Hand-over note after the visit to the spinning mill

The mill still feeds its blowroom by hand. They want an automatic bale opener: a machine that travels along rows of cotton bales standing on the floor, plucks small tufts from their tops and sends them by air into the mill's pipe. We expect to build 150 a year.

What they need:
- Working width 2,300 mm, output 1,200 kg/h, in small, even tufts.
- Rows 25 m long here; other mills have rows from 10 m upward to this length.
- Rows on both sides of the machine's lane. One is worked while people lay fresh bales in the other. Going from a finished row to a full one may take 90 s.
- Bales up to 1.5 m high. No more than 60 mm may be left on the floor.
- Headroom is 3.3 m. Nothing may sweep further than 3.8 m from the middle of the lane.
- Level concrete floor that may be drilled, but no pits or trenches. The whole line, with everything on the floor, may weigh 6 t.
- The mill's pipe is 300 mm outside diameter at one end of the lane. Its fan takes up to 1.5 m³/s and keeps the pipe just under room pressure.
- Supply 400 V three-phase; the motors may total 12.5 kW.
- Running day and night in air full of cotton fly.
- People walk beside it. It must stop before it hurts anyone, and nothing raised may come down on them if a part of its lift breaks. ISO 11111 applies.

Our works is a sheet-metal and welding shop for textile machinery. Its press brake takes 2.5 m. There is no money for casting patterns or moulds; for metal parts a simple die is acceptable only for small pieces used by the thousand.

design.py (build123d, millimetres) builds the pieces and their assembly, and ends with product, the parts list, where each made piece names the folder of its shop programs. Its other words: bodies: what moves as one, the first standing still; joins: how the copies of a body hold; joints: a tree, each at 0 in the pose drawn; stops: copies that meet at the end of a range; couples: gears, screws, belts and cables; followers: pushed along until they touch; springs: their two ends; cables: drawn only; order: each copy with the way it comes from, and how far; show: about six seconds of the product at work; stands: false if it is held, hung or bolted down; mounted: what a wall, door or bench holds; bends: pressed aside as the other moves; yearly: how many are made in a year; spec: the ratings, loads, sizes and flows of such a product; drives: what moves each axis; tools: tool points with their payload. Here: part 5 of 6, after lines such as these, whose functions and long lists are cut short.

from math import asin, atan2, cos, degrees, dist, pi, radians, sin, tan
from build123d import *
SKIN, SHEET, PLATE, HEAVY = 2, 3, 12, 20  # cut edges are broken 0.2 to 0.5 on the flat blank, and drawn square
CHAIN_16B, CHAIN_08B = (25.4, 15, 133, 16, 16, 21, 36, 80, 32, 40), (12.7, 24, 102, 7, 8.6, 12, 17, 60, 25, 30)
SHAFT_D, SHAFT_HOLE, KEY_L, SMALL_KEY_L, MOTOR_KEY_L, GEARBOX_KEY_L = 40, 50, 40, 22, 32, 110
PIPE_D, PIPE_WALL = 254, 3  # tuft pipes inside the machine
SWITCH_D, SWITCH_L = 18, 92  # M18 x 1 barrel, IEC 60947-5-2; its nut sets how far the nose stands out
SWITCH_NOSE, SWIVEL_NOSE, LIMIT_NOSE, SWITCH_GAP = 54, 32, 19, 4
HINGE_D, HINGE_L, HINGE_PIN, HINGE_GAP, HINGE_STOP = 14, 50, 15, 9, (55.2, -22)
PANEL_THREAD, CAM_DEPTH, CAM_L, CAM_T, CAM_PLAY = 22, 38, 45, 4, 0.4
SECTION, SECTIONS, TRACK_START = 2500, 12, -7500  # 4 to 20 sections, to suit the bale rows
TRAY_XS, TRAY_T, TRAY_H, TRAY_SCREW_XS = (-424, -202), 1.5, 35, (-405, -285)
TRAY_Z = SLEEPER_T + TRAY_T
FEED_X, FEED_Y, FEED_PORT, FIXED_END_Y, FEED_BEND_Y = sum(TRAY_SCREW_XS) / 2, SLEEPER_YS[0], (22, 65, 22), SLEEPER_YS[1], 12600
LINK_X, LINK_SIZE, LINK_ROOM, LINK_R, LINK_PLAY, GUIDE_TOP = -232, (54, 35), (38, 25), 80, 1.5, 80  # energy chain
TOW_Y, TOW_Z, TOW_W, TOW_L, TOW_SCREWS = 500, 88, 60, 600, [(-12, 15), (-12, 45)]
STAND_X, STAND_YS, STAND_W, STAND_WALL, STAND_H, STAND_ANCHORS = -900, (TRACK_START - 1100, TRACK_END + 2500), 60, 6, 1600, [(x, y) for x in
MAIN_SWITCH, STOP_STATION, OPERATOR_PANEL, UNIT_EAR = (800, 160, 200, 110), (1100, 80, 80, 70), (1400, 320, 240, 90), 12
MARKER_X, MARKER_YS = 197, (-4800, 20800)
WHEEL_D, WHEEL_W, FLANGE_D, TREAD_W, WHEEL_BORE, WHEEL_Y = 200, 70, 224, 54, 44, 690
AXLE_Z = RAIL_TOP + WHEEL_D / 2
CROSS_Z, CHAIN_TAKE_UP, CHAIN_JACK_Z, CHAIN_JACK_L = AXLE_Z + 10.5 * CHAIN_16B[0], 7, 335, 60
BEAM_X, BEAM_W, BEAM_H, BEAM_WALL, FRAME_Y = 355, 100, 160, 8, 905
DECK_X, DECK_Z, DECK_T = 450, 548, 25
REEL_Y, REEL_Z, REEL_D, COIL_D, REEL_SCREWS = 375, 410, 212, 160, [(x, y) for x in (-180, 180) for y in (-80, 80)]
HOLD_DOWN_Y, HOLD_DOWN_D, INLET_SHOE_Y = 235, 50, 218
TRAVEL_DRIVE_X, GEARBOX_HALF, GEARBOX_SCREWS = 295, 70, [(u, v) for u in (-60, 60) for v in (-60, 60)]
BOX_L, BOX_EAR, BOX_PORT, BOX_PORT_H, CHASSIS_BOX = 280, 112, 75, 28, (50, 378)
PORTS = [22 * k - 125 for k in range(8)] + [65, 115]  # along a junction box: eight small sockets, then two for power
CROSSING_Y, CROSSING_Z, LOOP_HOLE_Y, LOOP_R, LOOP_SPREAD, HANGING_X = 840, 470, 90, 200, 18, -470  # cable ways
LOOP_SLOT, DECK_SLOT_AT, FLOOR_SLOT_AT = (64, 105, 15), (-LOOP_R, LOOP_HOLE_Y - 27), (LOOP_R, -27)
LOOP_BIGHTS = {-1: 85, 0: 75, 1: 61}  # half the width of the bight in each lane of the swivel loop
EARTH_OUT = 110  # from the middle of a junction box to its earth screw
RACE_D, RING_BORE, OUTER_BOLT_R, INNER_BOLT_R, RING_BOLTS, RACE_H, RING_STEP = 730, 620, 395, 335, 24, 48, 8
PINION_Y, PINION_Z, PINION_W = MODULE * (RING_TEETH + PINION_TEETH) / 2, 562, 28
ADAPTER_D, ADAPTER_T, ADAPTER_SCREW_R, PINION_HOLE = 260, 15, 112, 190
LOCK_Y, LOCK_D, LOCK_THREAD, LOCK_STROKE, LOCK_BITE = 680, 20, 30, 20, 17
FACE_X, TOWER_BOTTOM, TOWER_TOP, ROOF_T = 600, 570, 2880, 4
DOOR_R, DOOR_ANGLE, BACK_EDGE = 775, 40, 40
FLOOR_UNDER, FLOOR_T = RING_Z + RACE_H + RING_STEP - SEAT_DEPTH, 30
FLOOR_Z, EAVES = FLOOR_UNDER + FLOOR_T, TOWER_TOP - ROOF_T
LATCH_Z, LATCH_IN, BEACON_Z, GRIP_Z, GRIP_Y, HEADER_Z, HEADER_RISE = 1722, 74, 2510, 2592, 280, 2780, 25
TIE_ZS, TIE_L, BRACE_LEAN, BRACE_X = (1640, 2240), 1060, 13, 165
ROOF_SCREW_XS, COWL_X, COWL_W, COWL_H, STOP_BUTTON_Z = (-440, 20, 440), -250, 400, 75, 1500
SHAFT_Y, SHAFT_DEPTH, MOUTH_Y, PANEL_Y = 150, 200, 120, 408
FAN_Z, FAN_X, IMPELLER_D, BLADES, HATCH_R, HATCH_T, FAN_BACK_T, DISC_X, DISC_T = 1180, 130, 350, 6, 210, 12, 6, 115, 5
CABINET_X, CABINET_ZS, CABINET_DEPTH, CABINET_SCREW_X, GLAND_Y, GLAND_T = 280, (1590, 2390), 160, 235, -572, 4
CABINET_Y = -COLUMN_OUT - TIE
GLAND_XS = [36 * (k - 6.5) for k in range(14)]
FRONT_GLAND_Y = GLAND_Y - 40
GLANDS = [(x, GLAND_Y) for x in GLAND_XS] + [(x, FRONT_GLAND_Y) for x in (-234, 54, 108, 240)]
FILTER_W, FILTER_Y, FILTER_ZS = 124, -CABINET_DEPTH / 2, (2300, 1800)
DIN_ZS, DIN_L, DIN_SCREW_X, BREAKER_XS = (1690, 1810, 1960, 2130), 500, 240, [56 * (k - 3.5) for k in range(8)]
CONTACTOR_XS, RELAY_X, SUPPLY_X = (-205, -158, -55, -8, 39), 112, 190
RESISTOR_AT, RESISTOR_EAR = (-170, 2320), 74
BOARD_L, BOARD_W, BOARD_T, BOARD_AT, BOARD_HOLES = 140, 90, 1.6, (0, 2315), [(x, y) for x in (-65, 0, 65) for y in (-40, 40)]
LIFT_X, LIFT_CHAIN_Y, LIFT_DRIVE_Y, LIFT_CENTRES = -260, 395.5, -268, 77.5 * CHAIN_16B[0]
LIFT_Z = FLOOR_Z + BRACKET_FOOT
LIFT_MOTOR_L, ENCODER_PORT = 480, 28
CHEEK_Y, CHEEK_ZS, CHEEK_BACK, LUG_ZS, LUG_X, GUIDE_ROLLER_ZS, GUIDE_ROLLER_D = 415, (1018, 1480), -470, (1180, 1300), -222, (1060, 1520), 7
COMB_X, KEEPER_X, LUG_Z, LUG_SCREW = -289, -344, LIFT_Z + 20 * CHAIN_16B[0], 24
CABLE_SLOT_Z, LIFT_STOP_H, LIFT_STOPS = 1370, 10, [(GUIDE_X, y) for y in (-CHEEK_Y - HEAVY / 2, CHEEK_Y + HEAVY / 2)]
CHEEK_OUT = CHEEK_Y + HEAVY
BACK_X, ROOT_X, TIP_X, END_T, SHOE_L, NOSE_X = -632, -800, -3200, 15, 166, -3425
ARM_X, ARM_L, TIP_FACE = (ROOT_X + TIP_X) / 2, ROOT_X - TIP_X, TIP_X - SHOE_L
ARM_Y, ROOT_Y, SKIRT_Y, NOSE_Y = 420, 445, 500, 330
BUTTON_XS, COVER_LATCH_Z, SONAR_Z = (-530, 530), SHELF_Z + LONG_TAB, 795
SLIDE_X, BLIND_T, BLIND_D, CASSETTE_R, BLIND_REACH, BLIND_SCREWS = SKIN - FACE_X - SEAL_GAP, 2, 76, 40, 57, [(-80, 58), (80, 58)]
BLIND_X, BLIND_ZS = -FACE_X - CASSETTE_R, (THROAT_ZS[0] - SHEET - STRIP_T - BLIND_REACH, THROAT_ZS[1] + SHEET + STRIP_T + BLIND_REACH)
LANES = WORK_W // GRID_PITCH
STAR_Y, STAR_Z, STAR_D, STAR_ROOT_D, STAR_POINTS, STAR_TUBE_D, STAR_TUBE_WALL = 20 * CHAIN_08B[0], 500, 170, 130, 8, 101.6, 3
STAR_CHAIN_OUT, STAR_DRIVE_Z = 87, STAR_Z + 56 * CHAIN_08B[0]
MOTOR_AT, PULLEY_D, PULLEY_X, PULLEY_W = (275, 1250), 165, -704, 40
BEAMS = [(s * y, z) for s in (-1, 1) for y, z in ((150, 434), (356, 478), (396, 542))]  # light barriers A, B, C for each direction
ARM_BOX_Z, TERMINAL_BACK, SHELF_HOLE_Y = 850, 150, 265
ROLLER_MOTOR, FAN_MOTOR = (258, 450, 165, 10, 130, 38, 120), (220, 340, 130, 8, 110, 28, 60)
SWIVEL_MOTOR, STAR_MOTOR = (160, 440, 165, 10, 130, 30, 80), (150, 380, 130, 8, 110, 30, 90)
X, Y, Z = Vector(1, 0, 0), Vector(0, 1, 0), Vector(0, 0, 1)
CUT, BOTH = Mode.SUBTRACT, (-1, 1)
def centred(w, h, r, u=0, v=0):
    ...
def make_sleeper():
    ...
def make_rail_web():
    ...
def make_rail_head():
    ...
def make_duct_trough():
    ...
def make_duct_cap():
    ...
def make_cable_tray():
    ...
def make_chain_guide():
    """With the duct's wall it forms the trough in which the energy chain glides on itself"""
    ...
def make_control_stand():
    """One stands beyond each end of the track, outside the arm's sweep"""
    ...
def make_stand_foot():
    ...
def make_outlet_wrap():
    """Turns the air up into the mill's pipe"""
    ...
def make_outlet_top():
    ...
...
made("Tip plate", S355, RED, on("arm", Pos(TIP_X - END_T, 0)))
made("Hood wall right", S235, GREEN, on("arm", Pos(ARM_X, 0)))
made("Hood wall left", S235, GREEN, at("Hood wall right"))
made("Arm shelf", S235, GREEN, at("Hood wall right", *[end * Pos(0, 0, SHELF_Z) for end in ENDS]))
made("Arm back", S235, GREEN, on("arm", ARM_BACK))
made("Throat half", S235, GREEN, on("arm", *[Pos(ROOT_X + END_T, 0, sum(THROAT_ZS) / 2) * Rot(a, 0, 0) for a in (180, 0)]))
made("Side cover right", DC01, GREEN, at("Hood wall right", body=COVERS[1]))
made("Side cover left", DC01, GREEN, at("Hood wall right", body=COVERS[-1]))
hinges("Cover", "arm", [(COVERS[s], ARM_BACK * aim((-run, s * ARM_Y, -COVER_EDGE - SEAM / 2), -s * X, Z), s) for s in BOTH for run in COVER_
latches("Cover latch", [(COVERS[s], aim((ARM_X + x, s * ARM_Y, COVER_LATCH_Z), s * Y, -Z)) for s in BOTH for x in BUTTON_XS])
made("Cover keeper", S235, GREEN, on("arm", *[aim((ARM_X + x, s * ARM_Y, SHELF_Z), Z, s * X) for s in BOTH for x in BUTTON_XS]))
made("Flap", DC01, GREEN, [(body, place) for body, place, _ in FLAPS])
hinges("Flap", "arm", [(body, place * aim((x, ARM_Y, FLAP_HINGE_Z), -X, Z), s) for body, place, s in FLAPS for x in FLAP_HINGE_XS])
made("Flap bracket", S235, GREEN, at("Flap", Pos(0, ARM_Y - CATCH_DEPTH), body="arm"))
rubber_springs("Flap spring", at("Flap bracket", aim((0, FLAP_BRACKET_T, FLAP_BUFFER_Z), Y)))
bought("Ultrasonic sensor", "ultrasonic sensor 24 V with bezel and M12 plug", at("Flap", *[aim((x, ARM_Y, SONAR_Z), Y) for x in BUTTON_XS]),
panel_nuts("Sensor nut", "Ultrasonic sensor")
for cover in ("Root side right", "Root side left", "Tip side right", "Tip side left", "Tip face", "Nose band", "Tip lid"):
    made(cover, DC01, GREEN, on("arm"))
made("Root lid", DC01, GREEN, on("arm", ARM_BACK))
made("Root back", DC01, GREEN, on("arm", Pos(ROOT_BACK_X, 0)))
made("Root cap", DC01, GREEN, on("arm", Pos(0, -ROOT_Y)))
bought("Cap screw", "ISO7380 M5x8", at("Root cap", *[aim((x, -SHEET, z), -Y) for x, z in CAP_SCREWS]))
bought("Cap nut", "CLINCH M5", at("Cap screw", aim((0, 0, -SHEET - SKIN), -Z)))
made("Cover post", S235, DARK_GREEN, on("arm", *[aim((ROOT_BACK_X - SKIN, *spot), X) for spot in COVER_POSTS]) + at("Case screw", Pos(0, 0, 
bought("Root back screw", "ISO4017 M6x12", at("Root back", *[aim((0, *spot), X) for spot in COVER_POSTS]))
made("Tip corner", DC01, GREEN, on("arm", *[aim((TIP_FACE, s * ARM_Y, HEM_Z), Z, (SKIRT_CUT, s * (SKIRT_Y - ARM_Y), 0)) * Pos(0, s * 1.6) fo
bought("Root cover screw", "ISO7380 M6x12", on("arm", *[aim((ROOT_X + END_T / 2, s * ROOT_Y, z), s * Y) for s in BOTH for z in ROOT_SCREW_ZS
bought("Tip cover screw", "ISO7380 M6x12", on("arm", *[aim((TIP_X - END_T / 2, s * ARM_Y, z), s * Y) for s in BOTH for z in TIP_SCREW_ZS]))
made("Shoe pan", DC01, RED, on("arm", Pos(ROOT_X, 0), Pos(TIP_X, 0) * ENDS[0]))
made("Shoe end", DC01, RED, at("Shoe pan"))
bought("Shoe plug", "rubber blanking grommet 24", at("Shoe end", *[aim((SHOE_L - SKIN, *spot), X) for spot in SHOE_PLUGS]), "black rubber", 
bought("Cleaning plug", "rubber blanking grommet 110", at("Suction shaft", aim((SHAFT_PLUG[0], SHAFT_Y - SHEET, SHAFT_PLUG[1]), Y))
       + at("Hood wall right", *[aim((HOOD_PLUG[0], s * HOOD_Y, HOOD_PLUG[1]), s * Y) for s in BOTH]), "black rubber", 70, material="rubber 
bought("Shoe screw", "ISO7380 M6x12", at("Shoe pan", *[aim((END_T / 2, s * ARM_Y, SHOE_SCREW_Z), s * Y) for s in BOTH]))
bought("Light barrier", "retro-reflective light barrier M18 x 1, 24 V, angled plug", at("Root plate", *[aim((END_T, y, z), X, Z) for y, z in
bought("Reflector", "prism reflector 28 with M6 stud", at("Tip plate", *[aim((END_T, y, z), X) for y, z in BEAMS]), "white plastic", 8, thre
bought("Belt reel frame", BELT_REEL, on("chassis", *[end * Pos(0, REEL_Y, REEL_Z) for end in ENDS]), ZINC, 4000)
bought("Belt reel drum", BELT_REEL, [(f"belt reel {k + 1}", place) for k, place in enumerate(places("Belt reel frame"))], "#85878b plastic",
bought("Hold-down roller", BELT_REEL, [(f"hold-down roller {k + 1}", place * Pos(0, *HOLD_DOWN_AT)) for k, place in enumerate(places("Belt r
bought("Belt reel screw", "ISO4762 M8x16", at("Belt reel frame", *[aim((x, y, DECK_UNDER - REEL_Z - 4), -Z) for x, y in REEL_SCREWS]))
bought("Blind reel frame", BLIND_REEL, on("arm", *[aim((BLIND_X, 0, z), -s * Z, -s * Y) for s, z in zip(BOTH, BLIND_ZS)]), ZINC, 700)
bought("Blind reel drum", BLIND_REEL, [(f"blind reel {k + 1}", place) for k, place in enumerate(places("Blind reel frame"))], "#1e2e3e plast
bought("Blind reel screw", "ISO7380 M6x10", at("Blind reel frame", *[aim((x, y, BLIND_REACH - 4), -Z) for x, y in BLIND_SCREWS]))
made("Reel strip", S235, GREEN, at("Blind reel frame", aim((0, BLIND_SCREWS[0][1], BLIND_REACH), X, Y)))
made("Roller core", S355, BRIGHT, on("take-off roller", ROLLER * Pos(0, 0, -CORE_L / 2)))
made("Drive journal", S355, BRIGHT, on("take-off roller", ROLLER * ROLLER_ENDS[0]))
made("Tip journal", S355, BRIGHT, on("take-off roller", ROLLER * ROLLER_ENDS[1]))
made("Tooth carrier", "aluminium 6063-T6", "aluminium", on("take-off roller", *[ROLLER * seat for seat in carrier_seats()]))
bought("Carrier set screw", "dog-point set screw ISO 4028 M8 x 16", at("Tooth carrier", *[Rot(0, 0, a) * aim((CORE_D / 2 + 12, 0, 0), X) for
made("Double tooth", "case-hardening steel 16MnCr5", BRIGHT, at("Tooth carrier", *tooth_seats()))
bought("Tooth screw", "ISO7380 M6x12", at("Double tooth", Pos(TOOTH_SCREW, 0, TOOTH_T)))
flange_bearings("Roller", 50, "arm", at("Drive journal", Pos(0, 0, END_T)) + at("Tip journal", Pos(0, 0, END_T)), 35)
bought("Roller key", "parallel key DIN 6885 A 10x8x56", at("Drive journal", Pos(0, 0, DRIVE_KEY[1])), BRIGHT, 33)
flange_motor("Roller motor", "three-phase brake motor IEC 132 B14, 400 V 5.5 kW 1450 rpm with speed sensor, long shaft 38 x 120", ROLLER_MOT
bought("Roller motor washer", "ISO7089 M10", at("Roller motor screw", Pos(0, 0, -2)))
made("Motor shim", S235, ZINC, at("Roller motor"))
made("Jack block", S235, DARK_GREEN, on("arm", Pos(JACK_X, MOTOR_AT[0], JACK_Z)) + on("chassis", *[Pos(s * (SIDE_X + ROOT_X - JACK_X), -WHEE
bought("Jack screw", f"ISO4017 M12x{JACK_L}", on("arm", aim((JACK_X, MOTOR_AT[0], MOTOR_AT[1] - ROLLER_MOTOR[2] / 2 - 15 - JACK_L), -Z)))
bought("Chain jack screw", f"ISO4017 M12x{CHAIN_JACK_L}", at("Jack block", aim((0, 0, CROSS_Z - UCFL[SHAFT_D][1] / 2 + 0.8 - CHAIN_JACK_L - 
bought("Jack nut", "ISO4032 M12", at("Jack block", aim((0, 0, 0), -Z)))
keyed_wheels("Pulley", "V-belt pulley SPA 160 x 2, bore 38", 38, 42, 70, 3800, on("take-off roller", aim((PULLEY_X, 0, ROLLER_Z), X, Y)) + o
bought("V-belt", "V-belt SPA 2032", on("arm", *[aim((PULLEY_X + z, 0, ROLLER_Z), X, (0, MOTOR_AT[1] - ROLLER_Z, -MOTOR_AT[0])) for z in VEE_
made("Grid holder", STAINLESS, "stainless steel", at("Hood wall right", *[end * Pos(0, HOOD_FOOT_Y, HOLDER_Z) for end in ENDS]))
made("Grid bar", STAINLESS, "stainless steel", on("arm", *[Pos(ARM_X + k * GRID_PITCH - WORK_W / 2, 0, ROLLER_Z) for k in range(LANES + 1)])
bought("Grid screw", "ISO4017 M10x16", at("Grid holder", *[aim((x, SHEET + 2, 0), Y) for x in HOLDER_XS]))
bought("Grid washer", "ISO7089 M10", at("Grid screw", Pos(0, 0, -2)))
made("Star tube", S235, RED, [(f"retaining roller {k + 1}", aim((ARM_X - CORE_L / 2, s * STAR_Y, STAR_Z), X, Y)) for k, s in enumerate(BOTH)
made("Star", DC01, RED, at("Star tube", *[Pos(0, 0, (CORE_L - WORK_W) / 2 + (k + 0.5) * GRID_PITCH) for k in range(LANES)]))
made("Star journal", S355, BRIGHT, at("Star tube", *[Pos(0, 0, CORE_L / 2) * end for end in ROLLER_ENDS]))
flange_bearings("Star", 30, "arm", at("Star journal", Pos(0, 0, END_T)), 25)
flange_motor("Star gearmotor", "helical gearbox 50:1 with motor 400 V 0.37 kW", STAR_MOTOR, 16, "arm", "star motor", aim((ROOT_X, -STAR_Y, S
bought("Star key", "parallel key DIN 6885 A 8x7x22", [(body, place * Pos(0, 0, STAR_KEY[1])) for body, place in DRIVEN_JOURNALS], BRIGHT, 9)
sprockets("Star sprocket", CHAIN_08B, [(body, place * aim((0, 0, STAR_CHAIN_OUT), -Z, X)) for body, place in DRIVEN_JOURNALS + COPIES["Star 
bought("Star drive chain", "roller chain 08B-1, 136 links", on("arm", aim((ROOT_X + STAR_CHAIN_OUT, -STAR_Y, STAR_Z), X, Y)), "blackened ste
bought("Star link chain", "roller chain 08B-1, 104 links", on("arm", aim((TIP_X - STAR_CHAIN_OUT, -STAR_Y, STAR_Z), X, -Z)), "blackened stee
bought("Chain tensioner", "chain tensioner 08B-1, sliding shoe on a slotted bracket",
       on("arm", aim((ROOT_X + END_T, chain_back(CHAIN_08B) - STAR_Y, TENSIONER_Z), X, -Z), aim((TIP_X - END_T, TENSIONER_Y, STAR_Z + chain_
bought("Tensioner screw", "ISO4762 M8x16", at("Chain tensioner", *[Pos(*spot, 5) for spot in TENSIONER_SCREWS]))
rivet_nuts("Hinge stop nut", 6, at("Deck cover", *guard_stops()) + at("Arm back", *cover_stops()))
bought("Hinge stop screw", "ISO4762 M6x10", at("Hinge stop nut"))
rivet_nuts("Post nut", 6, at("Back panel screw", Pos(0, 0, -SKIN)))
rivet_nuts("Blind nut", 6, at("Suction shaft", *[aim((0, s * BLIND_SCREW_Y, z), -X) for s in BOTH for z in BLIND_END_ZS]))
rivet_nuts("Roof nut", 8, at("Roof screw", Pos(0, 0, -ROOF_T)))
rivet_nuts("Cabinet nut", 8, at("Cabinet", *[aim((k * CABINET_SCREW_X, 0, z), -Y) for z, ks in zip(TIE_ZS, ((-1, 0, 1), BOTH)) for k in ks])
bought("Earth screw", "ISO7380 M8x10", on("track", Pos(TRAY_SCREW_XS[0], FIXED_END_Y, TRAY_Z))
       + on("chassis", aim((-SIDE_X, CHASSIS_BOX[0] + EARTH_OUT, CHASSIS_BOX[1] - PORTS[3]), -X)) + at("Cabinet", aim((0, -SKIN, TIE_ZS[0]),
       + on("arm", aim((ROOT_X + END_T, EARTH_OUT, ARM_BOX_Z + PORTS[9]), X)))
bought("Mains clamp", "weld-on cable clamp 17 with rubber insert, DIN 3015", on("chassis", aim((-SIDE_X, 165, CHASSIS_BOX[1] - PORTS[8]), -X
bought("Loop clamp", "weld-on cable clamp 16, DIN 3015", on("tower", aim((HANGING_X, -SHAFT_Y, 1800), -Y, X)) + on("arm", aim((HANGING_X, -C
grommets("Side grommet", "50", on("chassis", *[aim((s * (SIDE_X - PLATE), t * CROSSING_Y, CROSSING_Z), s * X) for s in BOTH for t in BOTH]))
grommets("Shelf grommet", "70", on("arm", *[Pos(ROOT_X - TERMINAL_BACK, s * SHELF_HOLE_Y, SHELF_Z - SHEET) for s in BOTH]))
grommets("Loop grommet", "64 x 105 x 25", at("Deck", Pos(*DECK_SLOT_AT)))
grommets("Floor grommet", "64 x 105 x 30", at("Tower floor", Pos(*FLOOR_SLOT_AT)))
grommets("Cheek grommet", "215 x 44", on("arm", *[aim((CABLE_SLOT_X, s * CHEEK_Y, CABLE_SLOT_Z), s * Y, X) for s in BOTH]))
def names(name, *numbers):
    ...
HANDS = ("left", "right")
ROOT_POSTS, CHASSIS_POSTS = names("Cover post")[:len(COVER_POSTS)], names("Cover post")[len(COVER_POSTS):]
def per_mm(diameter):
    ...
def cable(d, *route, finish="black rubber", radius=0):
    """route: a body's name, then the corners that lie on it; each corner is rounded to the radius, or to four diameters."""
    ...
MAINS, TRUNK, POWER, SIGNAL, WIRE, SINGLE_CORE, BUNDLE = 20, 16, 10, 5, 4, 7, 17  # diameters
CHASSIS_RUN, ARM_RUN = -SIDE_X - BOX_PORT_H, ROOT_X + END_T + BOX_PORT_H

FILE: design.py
def single_cores(bundle):
    """Where the mains flex, three phases and earth run as sheathed single cores, two by two; the bundle starts along y."""
    cores = []
    for u, v, _ in centred(SINGLE_CORE, SINGLE_CORE, 0):
        out, before, through = Vector(u, 0, v), Vector(bundle["through"][0][2]), []
        for body, point, way in bundle["through"]:
            onward = Vector(way)
            out, before = out - (before + onward) * (out.dot(onward) / (1 + before.dot(onward))), onward
            through.append([body, list(Vector(point) + out), way])
        cores.append({**bundle, "d": SINGLE_CORE, "through": through})
    return cores


def chassis_port(side, k, y):
    z = CHASSIS_BOX[1] - PORTS[k]
    return "chassis", (CHASSIS_RUN, CHASSIS_BOX[0] + side * BOX_PORT, z), (CHASSIS_RUN, y, z)


def arm_port(side, k, y):
    z = ARM_BOX_Z + PORTS[k]
    return "arm", (ARM_RUN, side * BOX_PORT, z), (ARM_RUN, side * y, z)


def to_cabinet(k, z):
    """Up through a gland to the terminal strip."""
    return (*GLANDS[k], z), (*GLANDS[k], DIN_ZS[0] - 28)


def cabinet_wire(x, z0, z1):
    return cable(WIRE, "tower", (x, GLAND_Y, z0), (x, GLAND_Y, z1))


def tails(name, nose=SWITCH_NOSE, lead=0):
    """The plug of each switch, or a point so far behind it."""
    return [(place * Pos(0, 0, SWITCH_L - nose + lead)).position for place in places(name)]


def stand_cable(d, unit, x, side):
    """From the foot of a unit on the near stand to the feed box."""
    x, y, port, z = STAND_X + x, STAND_YS[0] - STAND_W, FEED_X + side * FEED_PORT[0], TRAY_Z + FEED_PORT[2]
    return cable(d, "track", (x, y, unit[0] - unit[2] / 2), (x, y, z), (x, FEED_Y - 800, z), (port, FEED_Y - 450, z), (port, FEED_Y - FEED_PORT[1], z))


def chain_cable(d, side, lane, rise, k):
    """From the feed box through the energy chain, and up over the wheel beam to the chassis box."""
    port, x, low, z = FEED_X + side * FEED_PORT[0], LINK_X + side * lane, TRAY_Z + LINK_SIZE[1] / 2, TRAY_Z + FEED_PORT[2]
    high, glide = low + 2 * LINK_R + 1, TOW_Z - SHEET - LINK_SIZE[1] / 2
    return cable(d, "track", (port, FEED_Y + FEED_PORT[1], z), (port, FEED_Y + 200, z), (x, FIXED_END_Y - 150, low), (x, FEED_BEND_Y + LINK_R, low), (x, FEED_BEND_Y + LINK_R, high),
                 (x, FEED_BEND_Y - 200, high), (x, FEED_BEND_Y - 900, glide), "chassis", (x, rise[1], glide), (*rise, CHASSIS_BOX[1] - PORTS[k]), *chassis_port(1, k, rise[1])[:0:-1], radius=LINK_R)


def swivel_loop(lane, z, top):
    """Up through the deck, round the inlet pipe, to whose -y side it is tied, back in a bight that rolls between pipe and slewing ring, and up through the tower's floor."""
    middle, bight, rise = (PIPE_D + RING_BORE) / 4, LOOP_BIGHTS[lane], 2 * FLOOR_SLOT_AT[1]
    start, end, inner, outer = LOOP_R + lane * LOOP_SPREAD, LOOP_R - lane * LOOP_SPREAD, middle - bight, middle + bight
    wound = [(-start, LOOP_HOLE_Y), (-start, -inner), (inner, -inner), (inner, inner), (-bight, inner)]
    back = [(-bight, outer), (bight / 2, outer), (end, outer - end + bight / 2), (end, rise)]
    return (-start, LOOP_HOLE_Y, z), *[(*spot, LOOP_Z) for spot in wound], "tower", *[(*spot, LOOP_Z) for spot in back], (end, rise, top)


def slack_cable(side, tail):
    """Through the slot in the slide's cheek, and over the pawl's feeler."""
    middle, z, low = side * (CHEEK_Y + HEAVY / 2), CABLE_SLOT_Z + 14, tail.Z + 26
    return cable(SIGNAL, *arm_port(side, 3, 375), (BLIND_X, side * 375, 1100), (BLIND_X, side * 375, z), (BLIND_X, middle, z), (-575, middle, z), (-520, tail.Y, z), (-440, tail.Y, z),
                 (-360, middle, low), (COMB_X, middle, low), (tail.X, tail.Y, low), tail)


def guard_cable(tail):
    end, far = BOTH[tail.Y > 0], tail.X > 0
    y, z = end * (CROSSING_Y if far else FRAME_Y - 30), tail.Z - 40
    way = [(-CHASSIS_RUN, y, CHASSIS_BOX[1] - PORTS[1]), (-CHASSIS_RUN, y, z)] if far else [(CHASSIS_RUN, y, z)]
    return cable(SIGNAL, *chassis_port(end, int(far), y), *way, (tail.X, tail.Y, z), tail)


def flap_cable(side, k, x, y, z, body):
    lane = 188 + 12 * k
    return cable(SIGNAL, *arm_port(side, k, lane), (x + 150, side * lane, ARM_BOX_Z + PORTS[k] - 4), body, (x, side * lane, z), (x, side * y, z))


def terminal(motor):
    return motor[0] / 2 + 60


LOOP_Z, LOOP_TOP, MAINS_TOP, LOOP_BEND = (DECK_Z + FLOOR_UNDER) / 2, 740, 770, 60
EARTH, EARTH_HEADS = "#9ab520 plastic", [(place * Pos(0, 0, 4.4)).position for place in places("Earth screw")]
BOARD_WIRE_Y, BOARD_EDGE = CABINET_Y - 15, BOARD_AT[1] - BOARD_W / 2
LIMIT_LEADS, DOOR_LEADS = [list(zip(tails(name, nose), tails(name, nose, 28))) for name, nose in (("Limit switch", LIMIT_NOSE), ("Door switch", SWITCH_NOSE))]
INTERLOCK_Z = DOOR_LEADS[0][0].Z
CABLES = [
    # Main switch, operator panel and stop stations; the far station's cable lies in the tray
    stand_cable(MAINS, MAIN_SWITCH, 50, 1), stand_cable(POWER, OPERATOR_PANEL, -120, -1),
    cable(SIGNAL, "track", *[(STAND_X + 25, STAND_YS[0] - STAND_W, unit[0] - s * unit[2] / 2) for s, unit in zip(BOTH, (STOP_STATION, OPERATOR_PANEL))]),
    cable(SIGNAL, "track", *[(x, STAND_YS[1] + STAND_W, z) for x, z in ((-25, STOP_STATION[0] - STOP_STATION[2] / 2), (-25, 30), (FEED_X, TRAY_Z + 3))], (FEED_X, FEED_Y + 45, TRAY_Z + 3)),
    # Mains and control to the chassis, and on it
    *single_cores(chain_cable(BUNDLE, 1, 7, (-268, 395), 8)), chain_cable(POWER, -1, 11, (-260, 415), 7),
    *[cable(d, *chassis_port(-1, k, -160), *[(TRAVEL_DRIVE_X - 100, y, z) for y, z in ((-160, CHASSIS_BOX[1] - PORTS[k]), (-300, CROSS_Z + up), (305 - WHEEL_Y, CROSS_Z + up))])
      for d, k, up in ((POWER, 3, 0), (SIGNAL, 2, ENCODER_PORT))],
    *[guard_cable(tail) for tail in tails("Guard switch")],
    *[cable(SIGNAL, *chassis_port(1, 2, 650), *[(MARKER_X, y, CHASSIS_BOX[1] - PORTS[2]) for y in (650, tail.Y)], tail) for tail in tails("Marker switch")],
    # Three leads cross the swivel: mains, travel motor with its brake, and control
    *single_cores(cable(BUNDLE, *chassis_port(-1, 8, -110), (-250, -110, 350), *swivel_loop(1, 350, MAINS_TOP), *[(LOOP_R, FRONT_GLAND_Y, z) for z in (MAINS_TOP, DIN_ZS[0] - 28)], radius=LOOP_BEND)),
    *[cable(POWER, *chassis_port(1, k, 240), (-LOOP_R - lane * LOOP_SPREAD, 240, z), *swivel_loop(lane, z, LOOP_TOP), *to_cabinet(gland, LOOP_TOP), radius=LOOP_BEND)
      for k, lane, gland in ((5, -1, 17), (6, 0, 11)) for z in [CHASSIS_BOX[1] - PORTS[k]]],
    # Hanging loop to the arm, through the slot in the slide's cheek
    cable(TRUNK, *arm_port(-1, 9, 345), (-690, -345, 1080), (-690, -345, CABLE_SLOT_Z - 60), (-690, -425, CABLE_SLOT_Z), (-575, -425, CABLE_SLOT_Z),
          *[(HANGING_X, BOX_PORT_H - CHEEK_Y, z) for z in (CABLE_SLOT_Z, 900)], "tower", *[(HANGING_X, -SHAFT_Y - BOX_PORT_H, z) for z in (900, 1950)],
          *[(GLAND_XS[2], y, z) for y, z in ((-200, 1950), (-200, 1480), (-CHEEK_OUT, 1480))], *to_cabinet(0, 1480)),
    # In the tower
    cable(SIGNAL, "tower", *LIMIT_LEADS[1], (-400, -560, 1420), *to_cabinet(1, 1420)),
    cable(SIGNAL, "tower", *LIMIT_LEADS[0], *to_cabinet(2, LIMIT_ZS[0])),
    cable(SIGNAL, "tower", *DOOR_LEADS[0], (-350, -560, INTERLOCK_Z), (-350, -560, 1450), *to_cabinet(14, 1450)),
    cable(SIGNAL, "tower", *DOOR_LEADS[1], *[(x, y, INTERLOCK_Z) for x, y in ((-350, 520), (108, 520), (108, -400))], (108, -400, 1450), *to_cabinet(16, 1450)),
    *[cable(d, "tower", (x, LIFT_DRIVE_Y + 110, LIFT_Z + 305), (x, LIFT_DRIVE_Y + 110, z), (GLAND_XS[k], -340, z), *to_cabinet(k, z))
      for d, x, z, k in ((SIGNAL, LIFT_X - ENCODER_PORT, 1395, 3), (POWER, LIFT_X, 1430, 4))],
    *[cable(SIGNAL, "tower", tail, (tail.X, tail.Y, 900), *to_cabinet(k, 1100)) for tail, k in zip(tails("Swivel switch", SWIVEL_NOSE), (5, 8))],
    cable(SIGNAL, "tower", (0, -LOCK_Y, FLOOR_Z + 130), (0, -LOCK_Y, 900), *to_cabinet(6, 1100)),
    *[cable(d, "tower", (terminal(SWIVEL_MOTOR), PINION_Y, z), (LOOP_R, PINION_Y, z), (LOOP_R, -420, z), *to_cabinet(k, z))
      for d, up, k in ((POWER, 0, 15), (SIGNAL, ENCODER_PORT, 9)) for z in [FLOOR_Z + ADAPTER_T + TERMINAL_BACK + up]],
    cable(POWER, "tower", *[(FAN_X + FAN_BACK_T + HATCH_T + TERMINAL_BACK, y, FAN_Z) for y in (-terminal(FAN_MOTOR), -330)], (GLAND_XS[12], -420, FAN_Z), *to_cabinet(12, FAN_Z)),
    *[cable(SIGNAL, DOORS[s], (0, s * (DOOR_R - 16), BEACON_Z), (0, s * 700, BEACON_Z), (480, s * 560, BEACON_Z), "tower", (x, -400, BEACON_Z + 10 * s), (x, -400, 1480), *to_cabinet(k, 1480))
      for s, k, x in ((-1, 7, 90), (1, 10, 126))],
    cable(SIGNAL, "tower", (FACE_X - 45, 0, STOP_BUTTON_Z), (330, 0, STOP_BUTTON_Z), (330, GLAND_Y, STOP_BUTTON_Z), *to_cabinet(13, STOP_BUTTON_Z)),
    # In the cabinet: terminals, isolator, main contactors and the breakers' bridges; from each breaker to its inverter, contactor or supply, and back to the terminals
    cabinet_wire(BREAKER_XS[0], DIN_ZS[0] + 28, DIN_ZS[1] - 42),
    *[cable(WIRE, "tower", (a + 22.5, GLAND_Y - 15, DIN_ZS[1]), (b - 22.5, GLAND_Y - 15, DIN_ZS[1])) for a, b in zip(BREAKER_XS[1:], BREAKER_XS[2:])],
    *[cabinet_wire(x, DIN_ZS[1] + 42, DIN_ZS[2] - 60) for x in (-205, -158, -44, -14, 28, 196)],
    *[cabinet_wire(x, DIN_ZS[1] + 42, DIN_ZS[3] - 80) for x in (-130, -84, 84, 140)],
    *[cabinet_wire((a + b) / 2, DIN_ZS[0] + 28, DIN_ZS[2] - 60) for a, b in zip(BREAKER_XS[2:], BREAKER_XS[3:])],
    cable(WIRE, "tower", *[(x, GLAND_Y, z) for x, z in ((-55, DIN_ZS[3] + 80), (-55, BOARD_EDGE - 15), (RESISTOR_AT[0], BOARD_EDGE - 15), (RESISTOR_AT[0], RESISTOR_AT[1] - 30))]),
    # The safety relay's output to the contactor coils, and its 24 V
    *[cable(WIRE, "tower", (x0, GLAND_Y - 15, DIN_ZS[2]), (x1, GLAND_Y - 15, DIN_ZS[2])) for x0, x1 in ((CONTACTOR_XS[-1] + 22.5, RELAY_X - 22.5), (RELAY_X + 22.5, SUPPLY_X - 30))],
    # 24 V and signals to the board, and its bus to the inverters
    *[cable(WIRE, "tower", (lane, BOARD_WIRE_Y, DIN_ZS[0] + 28), (lane, BOARD_WIRE_Y, BOARD_EDGE - drop), (x, BOARD_WIRE_Y, BOARD_EDGE - drop), (x, BOARD_WIRE_Y, BOARD_EDGE))
      for lane, drop, x in ((-241, 25, -54), (-236, 35, -30), (231, 25, 30), (226, 35, 11))],
    cable(WIRE, "tower", (52, GLAND_Y, DIN_ZS[3] + 80), (52, GLAND_Y, BOARD_EDGE - 20), (52, BOARD_WIRE_Y, BOARD_EDGE)),
    *[cable(WIRE, "tower", (x - 15, GLAND_Y, DIN_ZS[3]), (x + 15, GLAND_Y, DIN_ZS[3])) for x in (-110, 0, 110)],
    cable(WIRE, "tower", (243, GLAND_Y - 9, DIN_ZS[0] + 28), (243, GLAND_Y - 9, FILTER_ZS[1] - FILTER_W / 2 + 1)),
    # Earth: track, chassis, tower, cabinet lid and arm each have a screw of their own; ring lugs and cable ties are left off
    cable(WIRE, "track", (FEED_X - 38, FEED_Y + 45, 20), (FEED_X - 38, FEED_Y + 100, 20), (TRAY_SCREW_XS[0], FEED_Y + 250, 14), EARTH_HEADS[0] + (0, -7, -2), finish=EARTH),
    cable(WIRE, *chassis_port(1, 3, CHASSIS_BOX[0] + EARTH_OUT), EARTH_HEADS[1], finish=EARTH),
    cable(WIRE, "tower", (0, GLAND_Y, DIN_ZS[0] - 28), (0, GLAND_Y, TIE_ZS[0]), EARTH_HEADS[2], finish=EARTH),
    cable(WIRE, "tower", (0, FRONT_GLAND_Y, DIN_ZS[0] - 28), (0, FRONT_GLAND_Y, TIE_ZS[0]), (places("Earth stud")[0] * Pos(0, 0, 12)).position, finish=EARTH),
    cable(WIRE, *arm_port(1, 9, EARTH_OUT), EARTH_HEADS[3], finish=EARTH),
    # On the arm
    cable(POWER, *arm_port(1, 8, 180), (ROOT_X - TERMINAL_BACK, MOTOR_AT[0], 890), (ROOT_X - TERMINAL_BACK, MOTOR_AT[0], MOTOR_AT[1] - terminal(ROLLER_MOTOR))),
    cable(POWER, *arm_port(-1, 8, 180), (ROOT_X - TERMINAL_BACK, -STAR_Y, 890), (ROOT_X - TERMINAL_BACK, -STAR_Y, STAR_DRIVE_Z - terminal(STAR_MOTOR))),
    *[cable(SIGNAL, *arm_port(BOTH[k // 3], k % 3, abs(y)), (ARM_RUN, y, z + 20)) for k, (y, z) in enumerate(BEAMS)],
    *[flap_cable(s, k, ARM_X + x, ARM_Y - 45, SONAR_Z, body) for body, _, s in FLAPS for k, x in zip((5, 4), BUTTON_XS)],
    *[cable(SIGNAL, *arm_port(s, 6, 260), (ARM_X + 150, s * 260, 882), (tail.X, s * 260, tail.Z - 30), tail - 30 * Z, tail) for s, tail in zip(BOTH, tails("Flap switch"))],
    *[cable(SIGNAL, *arm_port(s, 7, 290), (tail.X, s * 290, ARM_BOX_Z + PORTS[7]), (tail.X, s * 290, tail.Z), tail) for s, tail in zip(BOTH, tails("Cover switch"))],
    *[slack_cable(s, tail) for s, tail in zip(BOTH, tails("Slack switch"))],
]


# ---------------------------------------------------------------- order of assembly
def listed(what):
    return [what] if isinstance(what, str) and what[0] == "@" else names(what) if isinstance(what, str) else what


def put(what, way=Z, travel=100):
    return [{"put": listed(what), "from": list(way), "travel": travel}]


def each(what, way=Z, travel=100):
    return [step for copy in listed(what) for step in put([copy], way, travel)]


def sides(what, way, travel=100):
    """The first half of the copies comes from -way, the second from +way."""
    copies = listed(what)
    return put(copies[:len(copies) // 2], -way, travel) + put(copies[len(copies) // 2:], way, travel)


def fit(name, *numbers, travel=60, axis="z", inner=()):
    """Each copy comes in along its own axis, with the inner parts of its unit."""
    ways = {}
    for k in numbers or range(1, len(COPIES[name]) + 1):
        way = tuple(round(v, 5) + 0 for v in getattr(places(name)[k - 1], f"{axis}_axis").direction)
        ways.setdefault(way, []).extend(f"{n}-{k}" for n in (name, *inner))
    return [step for way, copies in ways.items() for step in put(copies, way, travel)]


def led(what, *moves):
    return [{"put": listed(what), "path": [list(move) for move in moves]}]


def threaded(name):
    return [{"put": [copy], "in_place": "threaded"} for copy in names(name)]


def group(name, steps):
    return [{"group": name, "steps": steps}]


def bearings(name, *numbers, travel=220):
    fixings = [part for part in (f"{name} bearing washer", f"{name} bearing screw", f"{name} bearing set screw") if part in COPIES]
    return fit(f"{name} bearing", *numbers, travel=travel, inner=[f"{name} bearing insert"]) + [step for part in fixings for step in fit(part, *[2 * k - j for k in numbers for j in (1, 0)])]


def latch_steps(name, inward, *numbers):
    return fit(name, *numbers, inner=[f"{name} spindle"]) + [step for part in ("nut", "cam", "screw") for step in put(names(f"{name} {part}", *numbers), inward)]


def hubs(name, way, *numbers):
    return put(names(name, *numbers), way, 200) + fit(f"{name} set screw", *numbers, travel=22)


UNHOOK = HINGE_PIN + 2

TRACK_STEPS = (
    put(names("Sleeper") + names("Stand foot")) + each("Rail web") + each("Rail head") + put("Control stand") + fit("Floor anchor") + put("End stop")
    + each("Cable tray") + each("Chain guide") + fit("Tray screw") + put("Energy chain") + fit("Fixed end screw") + [step for unit in STAND_UNITS for step in fit(unit)] + fit("Stand screw")
    + [step for k in range(1, SECTIONS + 1) for step in group(f"duct {k}", put(names("Duct trough", k)) + put(names("Duct cap", 2 * k - 1, 2 * k))) + put(f"@duct {k}", Z, 320)]
    + fit("Duct screw") + group("outlet", put("Outlet wrap") + sides("Outlet cheek", X) + put("Outlet top") + put("Outlet stub") + put(["Clamp strip-1"], Y)) + put("@outlet", -Y)
    + fit("End buffer") + put("Feed box") + fit("Feed box screw") + group("duct end", put("Duct end") + put(["Clamp strip-2"], -Z)) + put("@duct end", Y) + fit("Earth screw", 1)
    + put("Near belt") + put("Far belt"))


def wheel_steps(k):
    out = BOTH[(k - 1) % 2] * X
    return group(f"wheel {k}", put(names("Axle", k)) + fit("Wheel key", k, axis="x") + put(names("Wheel", k), out, 200) + hubs("Collar", out, k)) + put(f"@wheel {k}", out, 400)


def chain_case_steps(k):
    out, pair = BOTH[k - 1] * X, (2 * k - 1, 2 * k)
    return (group(f"chain jack {k}", put(names("Chain jack screw", k)) + put(names("Jack nut", k + 1))) + led(f"@chain jack {k}", -35 * Z, 250 * out)
            + group(f"case back {k}", put(names("Case back", k)) + put(names("Case pillar", *pair), out)) + put(f"@case back {k}", out) + fit("Case screw", *pair)
            + fit("Travel key", k, k + 2, axis="x", travel=30) + hubs("Travel sprocket", out, k, k + 2) + threaded("Travel chain")[k - 1:k]
            + group(f"case lid {k}", put(names("Case lid", k)) + each(names("Case wall", *pair), -out)) + put(f"@case lid {k}", out) + fit("Case lid screw", *pair))


def torque_arm(k):
    return group(f"torque arm {k}", put(names("Torque bracket", k)) + fit("Torque bush", k))


def guard_steps(k):
    end, (_, place, s) = k // 2 + 1, GUARDS[k]
    return (group(f"guard {k + 1}", put(names(f"Guard {HANDS[k % 2]}", end)) + put(names("Guard catch", k + 1), -place.y_axis.direction)
                  + fit(f"Guard hinge socket {HANDS[1 - k % 2]}", 2 * end - 1, 2 * end, axis="y"))
            + led(f"@guard {k + 1}", place.x_axis.direction * s * UNHOOK, place.y_axis.direction * 250))


CHASSIS_STEPS = (
    put("Deck") + put("Inlet pipe", -Z) + put("Seal flange") + put("Chassis side", -Z) + put("Wheel beam", -Z) + sides("Bulkhead", Y) + put("Inlet shoe", -Z) + put(["Torque lug-1"], Y) + put("Tow arm", X)
    + put(["Switch tab-1"], -Z, 300) + sides("Bearing boss", X, 200) + put("Lock jaw") + put("Swivel stop") + put(names("Short switch tab")[:4], -Z, 250) + fit("Mains clamp")
    + sides(CHASSIS_POSTS, X) + sides(names("Jack block", 2, 3), X) + fit("Side grommet") + fit("Loop grommet") + fit("Earth screw", 2)
    + group("deck cover", put("Deck cover") + fit("Guard hinge pin left", axis="y") + fit("Guard hinge pin right", axis="y") + fit("Hinge stop nut", 1, 2, 3, 4))
    + [step for k, s in enumerate(BOTH, 1) for step in led([f"Belt reel frame-{k}", f"Belt reel drum-{k}", f"Hold-down roller-{k}"], -2 * Z, 150 * s * Y, -500 * Z)] + fit("Belt reel screw")
    + [step for k, s in enumerate(BOTH, 1) for step in led([f"Nut plate-{k}"], 400 * Y, 300 * s * X)] + led(["Travel gearmotor-1", "Travel hollow shaft-1"], 225 * Y, 600 * X)
    + torque_arm(1) + put("@torque arm 1", -Z, 450) + fit("Gearbox screw", 1, 2, 3, 4) + led(["Torque bolt-1"], 52 * X, -320 * Z)
    + group("cross shaft", put("Cross shaft") + fit("Gearbox key", 1, axis="x")) + put("@cross shaft", X, 1250) + bearings("Cross") + bearings("Wheel", travel=65)
    + [step for k in range(1, 5) for step in wheel_steps(k)] + chain_case_steps(1) + chain_case_steps(2)
    + fit("Guard spring") + fit("Guard switch") + led("Marker switch", 60 * Z, -100 * Y, -500 * Z)
    + fit("Junction box", 1) + fit("Box screw", 1, 2, travel=80) + put("@deck cover") + fit("Deck screw") + fit("Swivel buffer")
    + put("Swivel seal") + put(["Slewing outer ring-1", "Slewing inner ring-1"]) + fit("Ring bolt"))

TOWER_FRAME_STEPS = (
    put("Tower floor") + put("Swivel lug", -Z) + put(["Torque lug-2"]) + put("Guide left") + put("Guide right") + put("Catch rack", X) + put("Post") + put("Brace") + put("Top tie") + put("Tie sleeve")
    + put("Back tie") + sides("Door keeper", Y) + sides("Side tie", Y) + put("Long switch tab", X) + put(names("Short switch tab", 7, 8))
    + put("Suction shaft", -X, 300) + put("Shaft ramp", Z, 2200) + put("Shaft bracket")
    + put(["Loop clamp-1"], -X, 250) + put("Panel strip", -X) + fit("Post nut") + fit("Blind nut") + fit("Roof nut") + fit("Cabinet nut")
    + group("scroll", put("Scroll front") + put("Scroll wrap", X) + put("Scroll tongue", X, 300) + put("Scroll back", X) + put("Fan inlet", -X)) + put("@scroll", X, 1100)
    + fit("Floor grommet") + fit("Cleaning plug", 1, travel=20))

SLIDE_STEPS = (
    put("Slide plate") + sides("Slide cheek", Y) + put("Slide pad", -X) + sides("Comb key", Y) + put(names("Short switch tab", 9, 10)) + fit("Loop clamp", 2)
    + put("Root dowel", -X) + put("Mouth seal", X) + fit("Guide shim") + fit("Guide roller stud", inner=["Guide roller"]) + fit("Cheek grommet")
    + sides("Comb spacer", -Y) + sides("Catch comb", -Y) + sides("Comb cover", -Y) + fit("Comb screw") + sides("Chain keeper", -Y) + fit("Lug screw") + fit("Slack switch"))

CABINET_STEPS = (
    put("Cabinet") + put("Lid strip", Z, 820) + put("Cabinet top") + put("Gland plate", -Z) + put("Cabinet sill", -Y)
    + put("Standoff", Y) + fit("Cable gland") + fit("Mains gland") + fit("DIN rail") + fit("DIN rail screw") + fit("DIN rail nut") + fit("Braking resistor") + fit("Resistor screw") + fit("Resistor nut")
    + [step for devices in (*RAIL_ROWS, ["Control board", "Board screw"]) for device in devices for step in fit(device, travel=200)]
    + fit("Exit filter") + fit("Filter fan"))


def take_up_steps(k):
    pair = (2 * k + 3, 2 * k + 4)
    return (group(f"take-up {k}", put(names("Take-up plate", k)) + fit("Lift bearing", k + 2, inner=["Lift bearing insert"]) + fit("Lift bearing washer", *pair) + fit("Lift bearing screw", *pair))
            + put(f"@take-up {k}", BOTH[k - 1] * Y))


def catch_steps(k):
    out = BOTH[k - 1] * Y
    return (group(f"pawl {k}", put(names("Catch pawl", k)) + put(names("Feeler pin", k), -out) + fit("Spring spigot", k)) + put(f"@pawl {k}", out, 200) + fit("Pawl pivot", k) + fit("Pawl screw", k)
            + group(f"spring seat {k}", put(names("Spring seat", k)) + put(names("Catch spring", k), -X)) + led(f"@spring seat {k}", 8 * X, 100 * out) + fit("Seat screw", k))


UNDER_INLET = names("Tower bolt", 12, 13, 14)
TOWER_STEPS = (
    group("tower frame", TOWER_FRAME_STEPS) + put("@tower frame")
    + [step for bolt in names("Tower bolt") for step in (led([bolt], 60 * Z, -250 * Y, 2400 * Z) if bolt in UNDER_INLET else put([bolt], Z, 60))]
    + group("swivel drive", put(["Swivel gearmotor-1", "Swivel gearmotor shaft-1"]) + put("Motor adapter", -Z) + fit("Swivel gearmotor screw") + put("Pinion", -Z) + put("Pinion washer", -Z) + fit("Pinion screw"))
    + led("@swivel drive", 100 * Z, 500 * Y) + fit("Adapter screw")
    + fit("Lock solenoid", travel=100, inner=["Lock bolt"]) + fit("Swivel switch") + fit("Lift stop", 1, 2)
    + group("lift drive", put(["Lift shaft-1"]) + fit("Gearbox key", 2, 3, axis="x") + put(["Lift gearmotor-1", "Lift hollow shaft-1", "Lift rotor-1"], -Y, 400)
            + put(["Lift brake-1", "Lift brake rotor-1"], Y, 340)
            + torque_arm(2) + put("@torque arm 2", -Y, 250) + fit("Gearbox screw", 5, 6, 7, 8)
            + fit("Lift key", 1, 2, axis="x") + hubs("Lift sprocket", -Y, 1) + hubs("Lift sprocket", Y, 2))
    + led("@lift drive", 180 * Z, -1400 * Y) + bearings("Lift", 1, 2) + fit("Lift brake screw", travel=70) + fit("Torque bolt", 2) + fit("Limit switch") + fit("Door switch")
    + group("impeller", put("Fan hub") + put("Fan disc", X) + put("Fan blade", -X) + put("Fan shroud", -X))
    + group("fan", put(["Fan motor-1", "Fan motor shaft-1"]) + put("Fan hatch", -X) + fit("Fan motor screw") + put("@impeller", -X) + fit("Fan set screw", travel=220)) + put("@fan", X, 800) + fit("Hatch screw")
    + each("Ballast plate", X, 400) + fit("Ballast bolt", travel=400)
    + put("Lower blind", -X) + fit("Blind screw") + put("Face panel left", -X) + put("Face panel right", -X) + put("Lower panel", -X) + fit("Face panel screw") + fit("Grip") + put("Upper blind", -X)
    + group("slide", SLIDE_STEPS) + put("@slide", Z, 1900) + catch_steps(1) + catch_steps(2)
    + [step for k in (1, 2) for step in group(f"stop {k}", put(names("Stop block", k)) + fit("Lift stop", k + 2)) + put(f"@stop {k}")] + fit("Stop block screw")
    + fit("Draw screw", travel=120) + put("Draw nut", -Z)
    + group("idler", put("Idler shaft") + fit("Lift key", 3, 4, axis="x") + hubs("Lift sprocket", -Y, 3) + hubs("Lift sprocket", Y, 4)
            + take_up_steps(1) + take_up_steps(2) + fit("Idler washer") + fit("Idler screw with thread lock") + fit("Lift bearing set screw", 5, 6, 7, 8))
    + led("@idler", -40 * Z, -1200 * Y) + threaded("Lift chain") + put("Header", -X) + fit("Header screw")
    + group("cabinet", CABINET_STEPS) + put("@cabinet", -Y) + fit("Cabinet screw") + fit("Earth screw", 3)
    + group("cabinet lid", put("Cabinet lid") + put("Earth stud", -Y) + put("Earth nut", Y) + put("Lid gasket", Y)) + put("@cabinet lid", -Y) + fit("Lid screw")
    + group("back", put("Back panel") + fit("Door hinge pin left", axis="y") + fit("Door hinge pin right", axis="y") + fit("Stop button") + put("Stop button nut", -X))
    + put("@back", X) + fit("Back panel screw")
    + [step for k, (s, hand) in enumerate(zip(BOTH, HANDS), 1) for step in
       group(f"door {hand}", put(f"Door {hand}") + put(names("Door rib")[4 * k - 4:4 * k], -s * Y, 300) + fit(f"Door hinge socket {hand}", axis="y")
             + latch_steps("Door latch", -lip_plane(LATCH_IN, LATCH_Z, s).z_dir, k) + fit("Beacon", k) + put(names("Beacon nut", k), -s * Y))
       + led(f"@door {hand}", UNHOOK * Z, 400 * s * Y)]
    + group("roof", put("Roof") + put("Roof cowl") + put("Small cowl")) + put("@roof") + fit("Roof screw"))

ROLLER_STEPS = (
    put("Roller core") + fit("Drive journal") + fit("Tip journal") + each("Tooth carrier", X, 2600) + fit("Carrier set screw") + fit("Double tooth") + fit("Tooth screw"))


def star_roller_steps(k):
    return (group(f"retaining roller {k}", put(names("Star tube", k)) + fit("Star journal", 2 * k - 1, 2 * k) + each(names("Star")[(k - 1) * LANES:k * LANES], X, 2500))
            + put(f"@retaining roller {k}", -Z, 250))


ARM_STEPS = (
    put("Root plate") + put("Hood wall left", -X) + put("Hood wall right", -X) + put("Tip plate", -X) + sides("Arm shelf", Y, 350) + put("Cover keeper") + put("Arm back")
    + each("Throat half", X, 200) + put("Flap bracket", -Z) + put(names("Short switch tab", 5, 6), -Z) + sides(names("Switch tab", 2, 3), Y)
    + sides("Reel strip", Z) + put(["Jack block-1"], Y, 200) + put(ROOT_POSTS, X) + fit("Hinge stop nut", 5, 6) + fit("Shelf grommet") + fit("Earth screw", 4)
    + [step for hinge_name in ("Cover", "Flap") for hand in HANDS for step in fit(f"{hinge_name} hinge pin {hand}", axis="y")]
    + fit("Reflector") + fit("Light barrier") + fit("Flap spring") + fit("Flap switch") + fit("Cover switch") + fit("Cleaning plug", 2, 3, travel=20)
    + put(names("Blind reel frame") + names("Blind reel drum"), X) + fit("Blind reel screw")
    + group("take-off roller", ROLLER_STEPS) + put("@take-off roller", -Z, 300) + bearings("Roller")
    + group("grid", put(["Grid holder-1"]) + each("Grid bar", Y) + put(["Grid holder-2"], Y)) + put("@grid", -Z, 300) + fit("Grid washer") + fit("Grid screw")
    + star_roller_steps(1) + star_roller_steps(2) + bearings("Star")
    + group("roller motor", put(["Roller motor-1", "Roller motor shaft-1"]) + put("Motor shim", X))
    + led("@roller motor", -125 * X, 400 * Y) + fit("Roller motor washer") + fit("Roller motor screw")
    + group("jack", put("Jack screw") + put(["Jack nut-1"])) + led("@jack", -70 * Z, 250 * Y)
    + led(["Star gearmotor-1", "Star gearmotor shaft-1"], -95 * X, -400 * Y) + fit("Star gearmotor screw") + fit("Junction box", 2) + fit("Box screw", 3, 4, travel=80)
    + fit("Roller key", axis="x") + fit("Star key", axis="x") + hubs("Pulley", X) + hubs("Star sprocket", X, 1, 4) + hubs("Star sprocket", -X, 2, 3)
    + threaded("V-belt") + threaded("Star drive chain") + threaded("Star link chain") + fit("Chain tensioner") + fit("Tensioner screw")
    + [step for k in (1, 2) for step in group(f"shoe {k}", put(names("Shoe pan", k)) + put(names("Shoe end", k), Z, 200)) + put(f"@shoe {k}", -Z, 200)] + fit("Shoe screw") + fit("Shoe plug", travel=20)
    + put("Root back", X) + fit("Root back screw"))


def cover_steps(k):
    s, hand, pair = BOTH[k - 1], HANDS[k - 1], (2 * k - 1, 2 * k)
    return (group(f"flap {hand}", put(names("Flap", k)) + put(names("Guard catch", 4 + k), -s * Y) + fit(f"Flap hinge socket {hand}", axis="y")
                  + fit("Ultrasonic sensor", *pair) + put(names("Sensor nut", *pair), -s * Y)) + led(f"@flap {hand}", -UNHOOK * X, 250 * s * Y)
            + group(f"side cover {hand}", put(f"Side cover {hand}") + fit(f"Cover hinge socket {hand}", axis="y") + latch_steps("Cover latch", -s * Y, *pair))
            + led(f"@side cover {hand}", -UNHOOK * ARM_BACK.x_axis.direction, 200 * s * Y))


ORDER = (
    TRACK_STEPS + group("chassis", CHASSIS_STEPS) + put("@chassis", Z, 400) + fit("Rail hook", travel=120, axis="x") + fit("Hook screw") + fit("Hook nut", travel=30)
    + put("Chain moving end", Y, 450) + fit("Tow screw") + [step for k in range(4) for step in guard_steps(k)] + fit("Hinge stop screw", 1, 2, 3, 4) + put("Marker")
    + put("Belt clamp") + fit("Belt clamp screw") + TOWER_STEPS + group("arm", ARM_STEPS) + put("@arm", -X, 300) + fit("Root bolt") + cover_steps(1) + cover_steps(2) + fit("Hinge stop screw", 5, 6)
    + group("root cover", put("Root lid") + put("Root side left", -Y) + put("Root side right", Y) + fit("Cap nut")) + put("@root cover", Z, 1100) + fit("Root cover screw")
    + put("Root cap", -Y) + fit("Cap screw")
    + group("tip cover", put("Tip face") + put("Tip side left", -Y) + put("Tip side right", Y) + put("Tip corner", -X) + put("Nose band") + put("Tip lid"))
    + put("@tip cover", -X, 250) + fit("Tip cover screw"))


# ---------------------------------------------------------------- at work
def travelled(y):
    """The free wheels, the belt reels and their hold-down rollers roll along."""
    rolling = {"wheel": ((3, 4), WHEEL_D), "belt reel": ((1, 2), COIL_D), "hold-down roller": ((1, 2), HOLD_DOWN_D)}
    return {"travel": y, **{f"{name} {k}": -y * per_mm(d) for name, (numbers, d) in rolling.items() for k in numbers}}


def lifted(z):
    """The guide rollers and the blinds' reels roll along."""
    return {"lift": z, **{f"guide roller {k + 1}": -BOTH[k % 2] * z * per_mm(GUIDE_ROLLER_D) for k in range(4)}, **{f"blind reel {k}": z * per_mm(BLIND_D) for k in (1, 2)}}


if __name__ == "__main__":
    sleeper = make_sleeper()
    floor_anchor = make_floor_anchor()
    rail_web = make_rail_web()
    rail_head = make_rail_head()
    duct_trough = make_duct_trough()
    duct_cap = make_duct_cap()
    button_m8x12 = make_button_screw(8, 12)
    cable_tray = make_cable_tray()
    chain_guide = make_chain_guide()
    energy_chain = make_energy_chain()
    stand_foot = make_stand_foot()
    control_stand = make_control_stand()
    main_switch = make_stand_unit(MAIN_SWITCH, 64)
    stop_station = make_stand_unit(STOP_STATION, 40)
    operator_panel = make_stand_unit(OPERATOR_PANEL, 24, screen=True)
    button_m8x10 = make_button_screw(8, 10)
    feed_box = make_feed_box()
    button_m8x14 = make_button_screw(8, 14)
    outlet_wrap = make_outlet_wrap()
    outlet_top = make_outlet_top()
    outlet_cheek = make_outlet_cheek()
    outlet_stub = make_outlet_stub()
    duct_end = make_duct_end()
    near_belt = make_near_belt()
    far_belt = make_far_belt()
    belt_clamp = make_belt_clamp()
    button_m6x16 = make_button_screw(6, 16)
    clamp_strip = make_clamp_strip()
    end_stop = make_end_stop()
    rubber_spring = make_rubber_spring()
    marker = make_marker()
    wheel_beam = make_wheel_beam()
    bearing_boss = make_bearing_boss()
    chassis_side = make_chassis_side()
    bulkhead = make_bulkhead()
    deck = make_deck()
    inlet_shoe = make_inlet_shoe()
    inlet_pipe = make_inlet_pipe()
    swivel_seal = make_swivel_seal()
    rail_hook = make_rail_hook()
    cap_m12x40 = make_cap_screw(12, 40)
    hook_nut = make_hook_nut()
    deck_cover = make_deck_cover()
    button_m8x16 = make_button_screw(8, 16)
    lock_jaw = make_lock_jaw()
    seal_flange = make_seal_flange()
    swivel_stop = make_swivel_stop()
    tow_arm = make_tow_arm()
    chain_moving_end = make_chain_moving_end()
    guard_right = make_guard_right()
    guard_left = make_guard_left()
    hinge_pin_right = make_hinge_half(True, 1)
    hinge_socket_right = make_hinge_half(False, 1)
    hinge_pin_left = make_hinge_half(True, -1)
    hinge_socket_left = make_hinge_half(False, -1)
    guard_catch = make_guard_catch()
    axle = make_axle()
    wheel = make_wheel()
    key = make_key(SHAFT_D, KEY_L)
    collar = make_collar()
    collar_set_screw = make_set_screw(10, 16)
    housing_50 = make_bearing_housing(50)
    insert_50 = make_bearing_insert(50)
    hex_m16x40 = make_hex_bolt(16, 40)
    cross_shaft = make_cross_shaft()
    housing_40 = make_bearing_housing(40)
    insert_40 = make_bearing_insert(40, locked=True)
    hex_m12x30 = make_hex_bolt(12, 30)
    washer_m12 = make_washer(13, 24, 2.5)
    sprocket = make_sprocket(CHAIN_16B)
    set_screw = make_set_screw()
    travel_chain = make_chain(CHAIN_16B, CROSS_Z - AXLE_Z)
    insert_screw = make_set_screw(8, 8)
    hex_m12x40 = make_hex_bolt(12, 40)
    nut_plate = make_nut_plate()
    case_back = make_case_back()
    case_lid = make_case_lid()
    case_wall = make_case_wall()
    case_pillar = make_case_pillar()
    travel_gearmotor = make_bevel_gearmotor(90, 156, 430)
    hollow_shaft = make_hollow_shaft()
    slewing_outer_ring = make_slewing_outer_ring()
    slewing_inner_ring = make_slewing_inner_ring()
    cap_m16x50 = make_cap_screw(16, 50)
    tower_bolt = make_tower_bolt()
    motor_adapter = make_motor_adapter()
    cap_m10x30 = make_cap_screw(10, 30)
    swivel_gearmotor = make_flange_motor(SWIVEL_MOTOR, encoder=True)
    swivel_gearmotor_shaft = make_swivel_gearmotor_shaft()
    cap_m10x35 = make_cap_screw(10, 35)
    pinion = make_pinion()
    pinion_washer = make_pinion_washer()
    button_m10x20 = make_button_screw(10, 20)
    lock_solenoid = make_lock_solenoid()
    lock_bolt = make_lock_bolt()
    tower_floor = make_tower_floor()
    swivel_lug = make_swivel_lug()
    guide_right = make_guide_right()
    guide_left = make_guide_left()
    stop_block = make_stop_block()
    cap_m10x25 = make_cap_screw(10, 25)
    post = make_post()
    top_tie = make_top_tie()
    tie_sleeve = make_tie_sleeve()
    side_tie = make_side_tie()
    back_tie = make_back_tie()
    brace = make_brace()
    suction_shaft = make_suction_shaft()
    shaft_ramp = make_shaft_ramp()
    panel_strip = make_panel_strip()
    ballast_plate = make_ballast_plate()
    cap_m20x300 = make_cap_screw(20, 300)
    scroll_wrap = make_scroll_wrap()
    scroll_front = make_scroll_front()
    scroll_back = make_scroll_back()
    scroll_tongue = make_scroll_tongue()
    fan_inlet = make_fan_inlet()
    fan_hatch = make_fan_hatch()
    cap_m6x18 = make_cap_screw(6, 18)
    fan_motor = make_flange_motor(FAN_MOTOR)
    fan_motor_shaft = make_motor_shaft(FAN_MOTOR)
    cap_m8x20 = make_cap_screw(8, 20)
    cap_m8x25 = make_cap_screw(8, 25)
    fan_hub = make_fan_hub()
    fan_disc = make_fan_disc()
    fan_blade = make_fan_blade()
    fan_shroud = make_fan_shroud()
    lift_shaft = make_lift_shaft()
    idler_shaft = make_idler_shaft()
    idler_washer = make_idler_washer()
    cap_m12x25 = make_cap_screw(12, 25)
    gearbox_key = make_key(SHAFT_D, GEARBOX_KEY_L)
    shaft_bracket = make_shaft_bracket()
    take_up_plate = make_take_up_plate()
    hex_m12x110 = make_hex_bolt(12, 110)
    draw_nut = make_nut(12, 18, 10.8)
    lift_chain = make_chain(CHAIN_16B, LIFT_CENTRES)
    lift_gearmotor = make_bevel_gearmotor(105, 176, LIFT_MOTOR_L, open_rotor=True, box_side=1)
    lift_rotor = make_lift_rotor()
    lift_brake = make_lift_brake()
    lift_brake_rotor = make_lift_brake_rotor()
    cap_m12x60 = make_cap_screw(12, 60)
    torque_bracket = make_torque_bracket()
    torque_bush = make_torque_bush()
    torque_lug = make_torque_lug()
    cap_m12x30 = make_cap_screw(12, 30)
    catch_rack = make_catch_rack()
    switch_tab = make_switch_tab()
    long_switch_tab = make_long_switch_tab()
    short_switch_tab = make_short_switch_tab()
    switch = make_proximity_switch()
    limit_switch = make_proximity_switch(LIMIT_NOSE)
    swivel_switch = make_proximity_switch(SWIVEL_NOSE)
    cabinet = make_cabinet()
    cabinet_top = make_cabinet_top()
    gland_plate = make_gland_plate()
    cabinet_lid = make_cabinet_lid()
    cabinet_sill = make_cabinet_sill()
    lid_gasket = make_lid_gasket()
    earth_stud = make_earth_stud()
    earth_nut = make_nut(6, 10, 5.2)
    button_m5x12 = make_button_screw(5, 12)
    button_m5x10 = make_button_screw(5, 10)
    lid_strip = make_lid_strip()
    exit_filter = make_filter(16)
    filter_fan = make_filter(40)
    cable_gland = make_cable_gland(25, TRUNK)
    mains_gland = make_cable_gland(32, BUNDLE)
    din_rail = make_din_rail()
    din_rail_nut = make_nut(5, 8, 4.7)
    terminal_strip = make_rail_device(490, 56, 92)
    isolator = make_rail_device(54, 84, 76)
    breaker = make_rail_device(45, 84, 90)
    braking_resistor = make_braking_resistor()
    contactor = make_rail_device(45, 120, 100)
    safety_relay = make_rail_device(45, 120, 115)
    power_supply = make_rail_device(60, 120, 120)
    inverter = make_rail_device(80, 160, 140)
    control_board = make_control_board()
    standoff = make_standoff()
    button_m3x6 = make_button_screw(3, 6)
    junction_box = make_junction_box()
    button_m6x12 = make_button_screw(6, 12)
    lower_blind = make_lower_blind()
    upper_blind = make_upper_blind()
    face_panel_right = make_face_panel_right()
    face_panel_left = make_face_panel_left()
    lower_panel = make_lower_panel()
    button_m6x8 = make_button_screw(6, 8)
    grip = make_grip()
    header = make_header()
    back_panel = make_back_panel()
    stop_button = make_panel_button(45, 40, 28)
    panel_nut = make_nut(PANEL_THREAD, 27, 6)
    door_right = make_door_right()
    door_left = make_door_left()
    door_rib = make_door_rib()
    latch = make_latch()
    latch_spindle = make_latch_spindle()
    latch_cam = make_latch_cam()
    button_m6x10 = make_button_screw(6, 10)
    door_keeper = make_door_keeper()
    beacon = make_beacon()
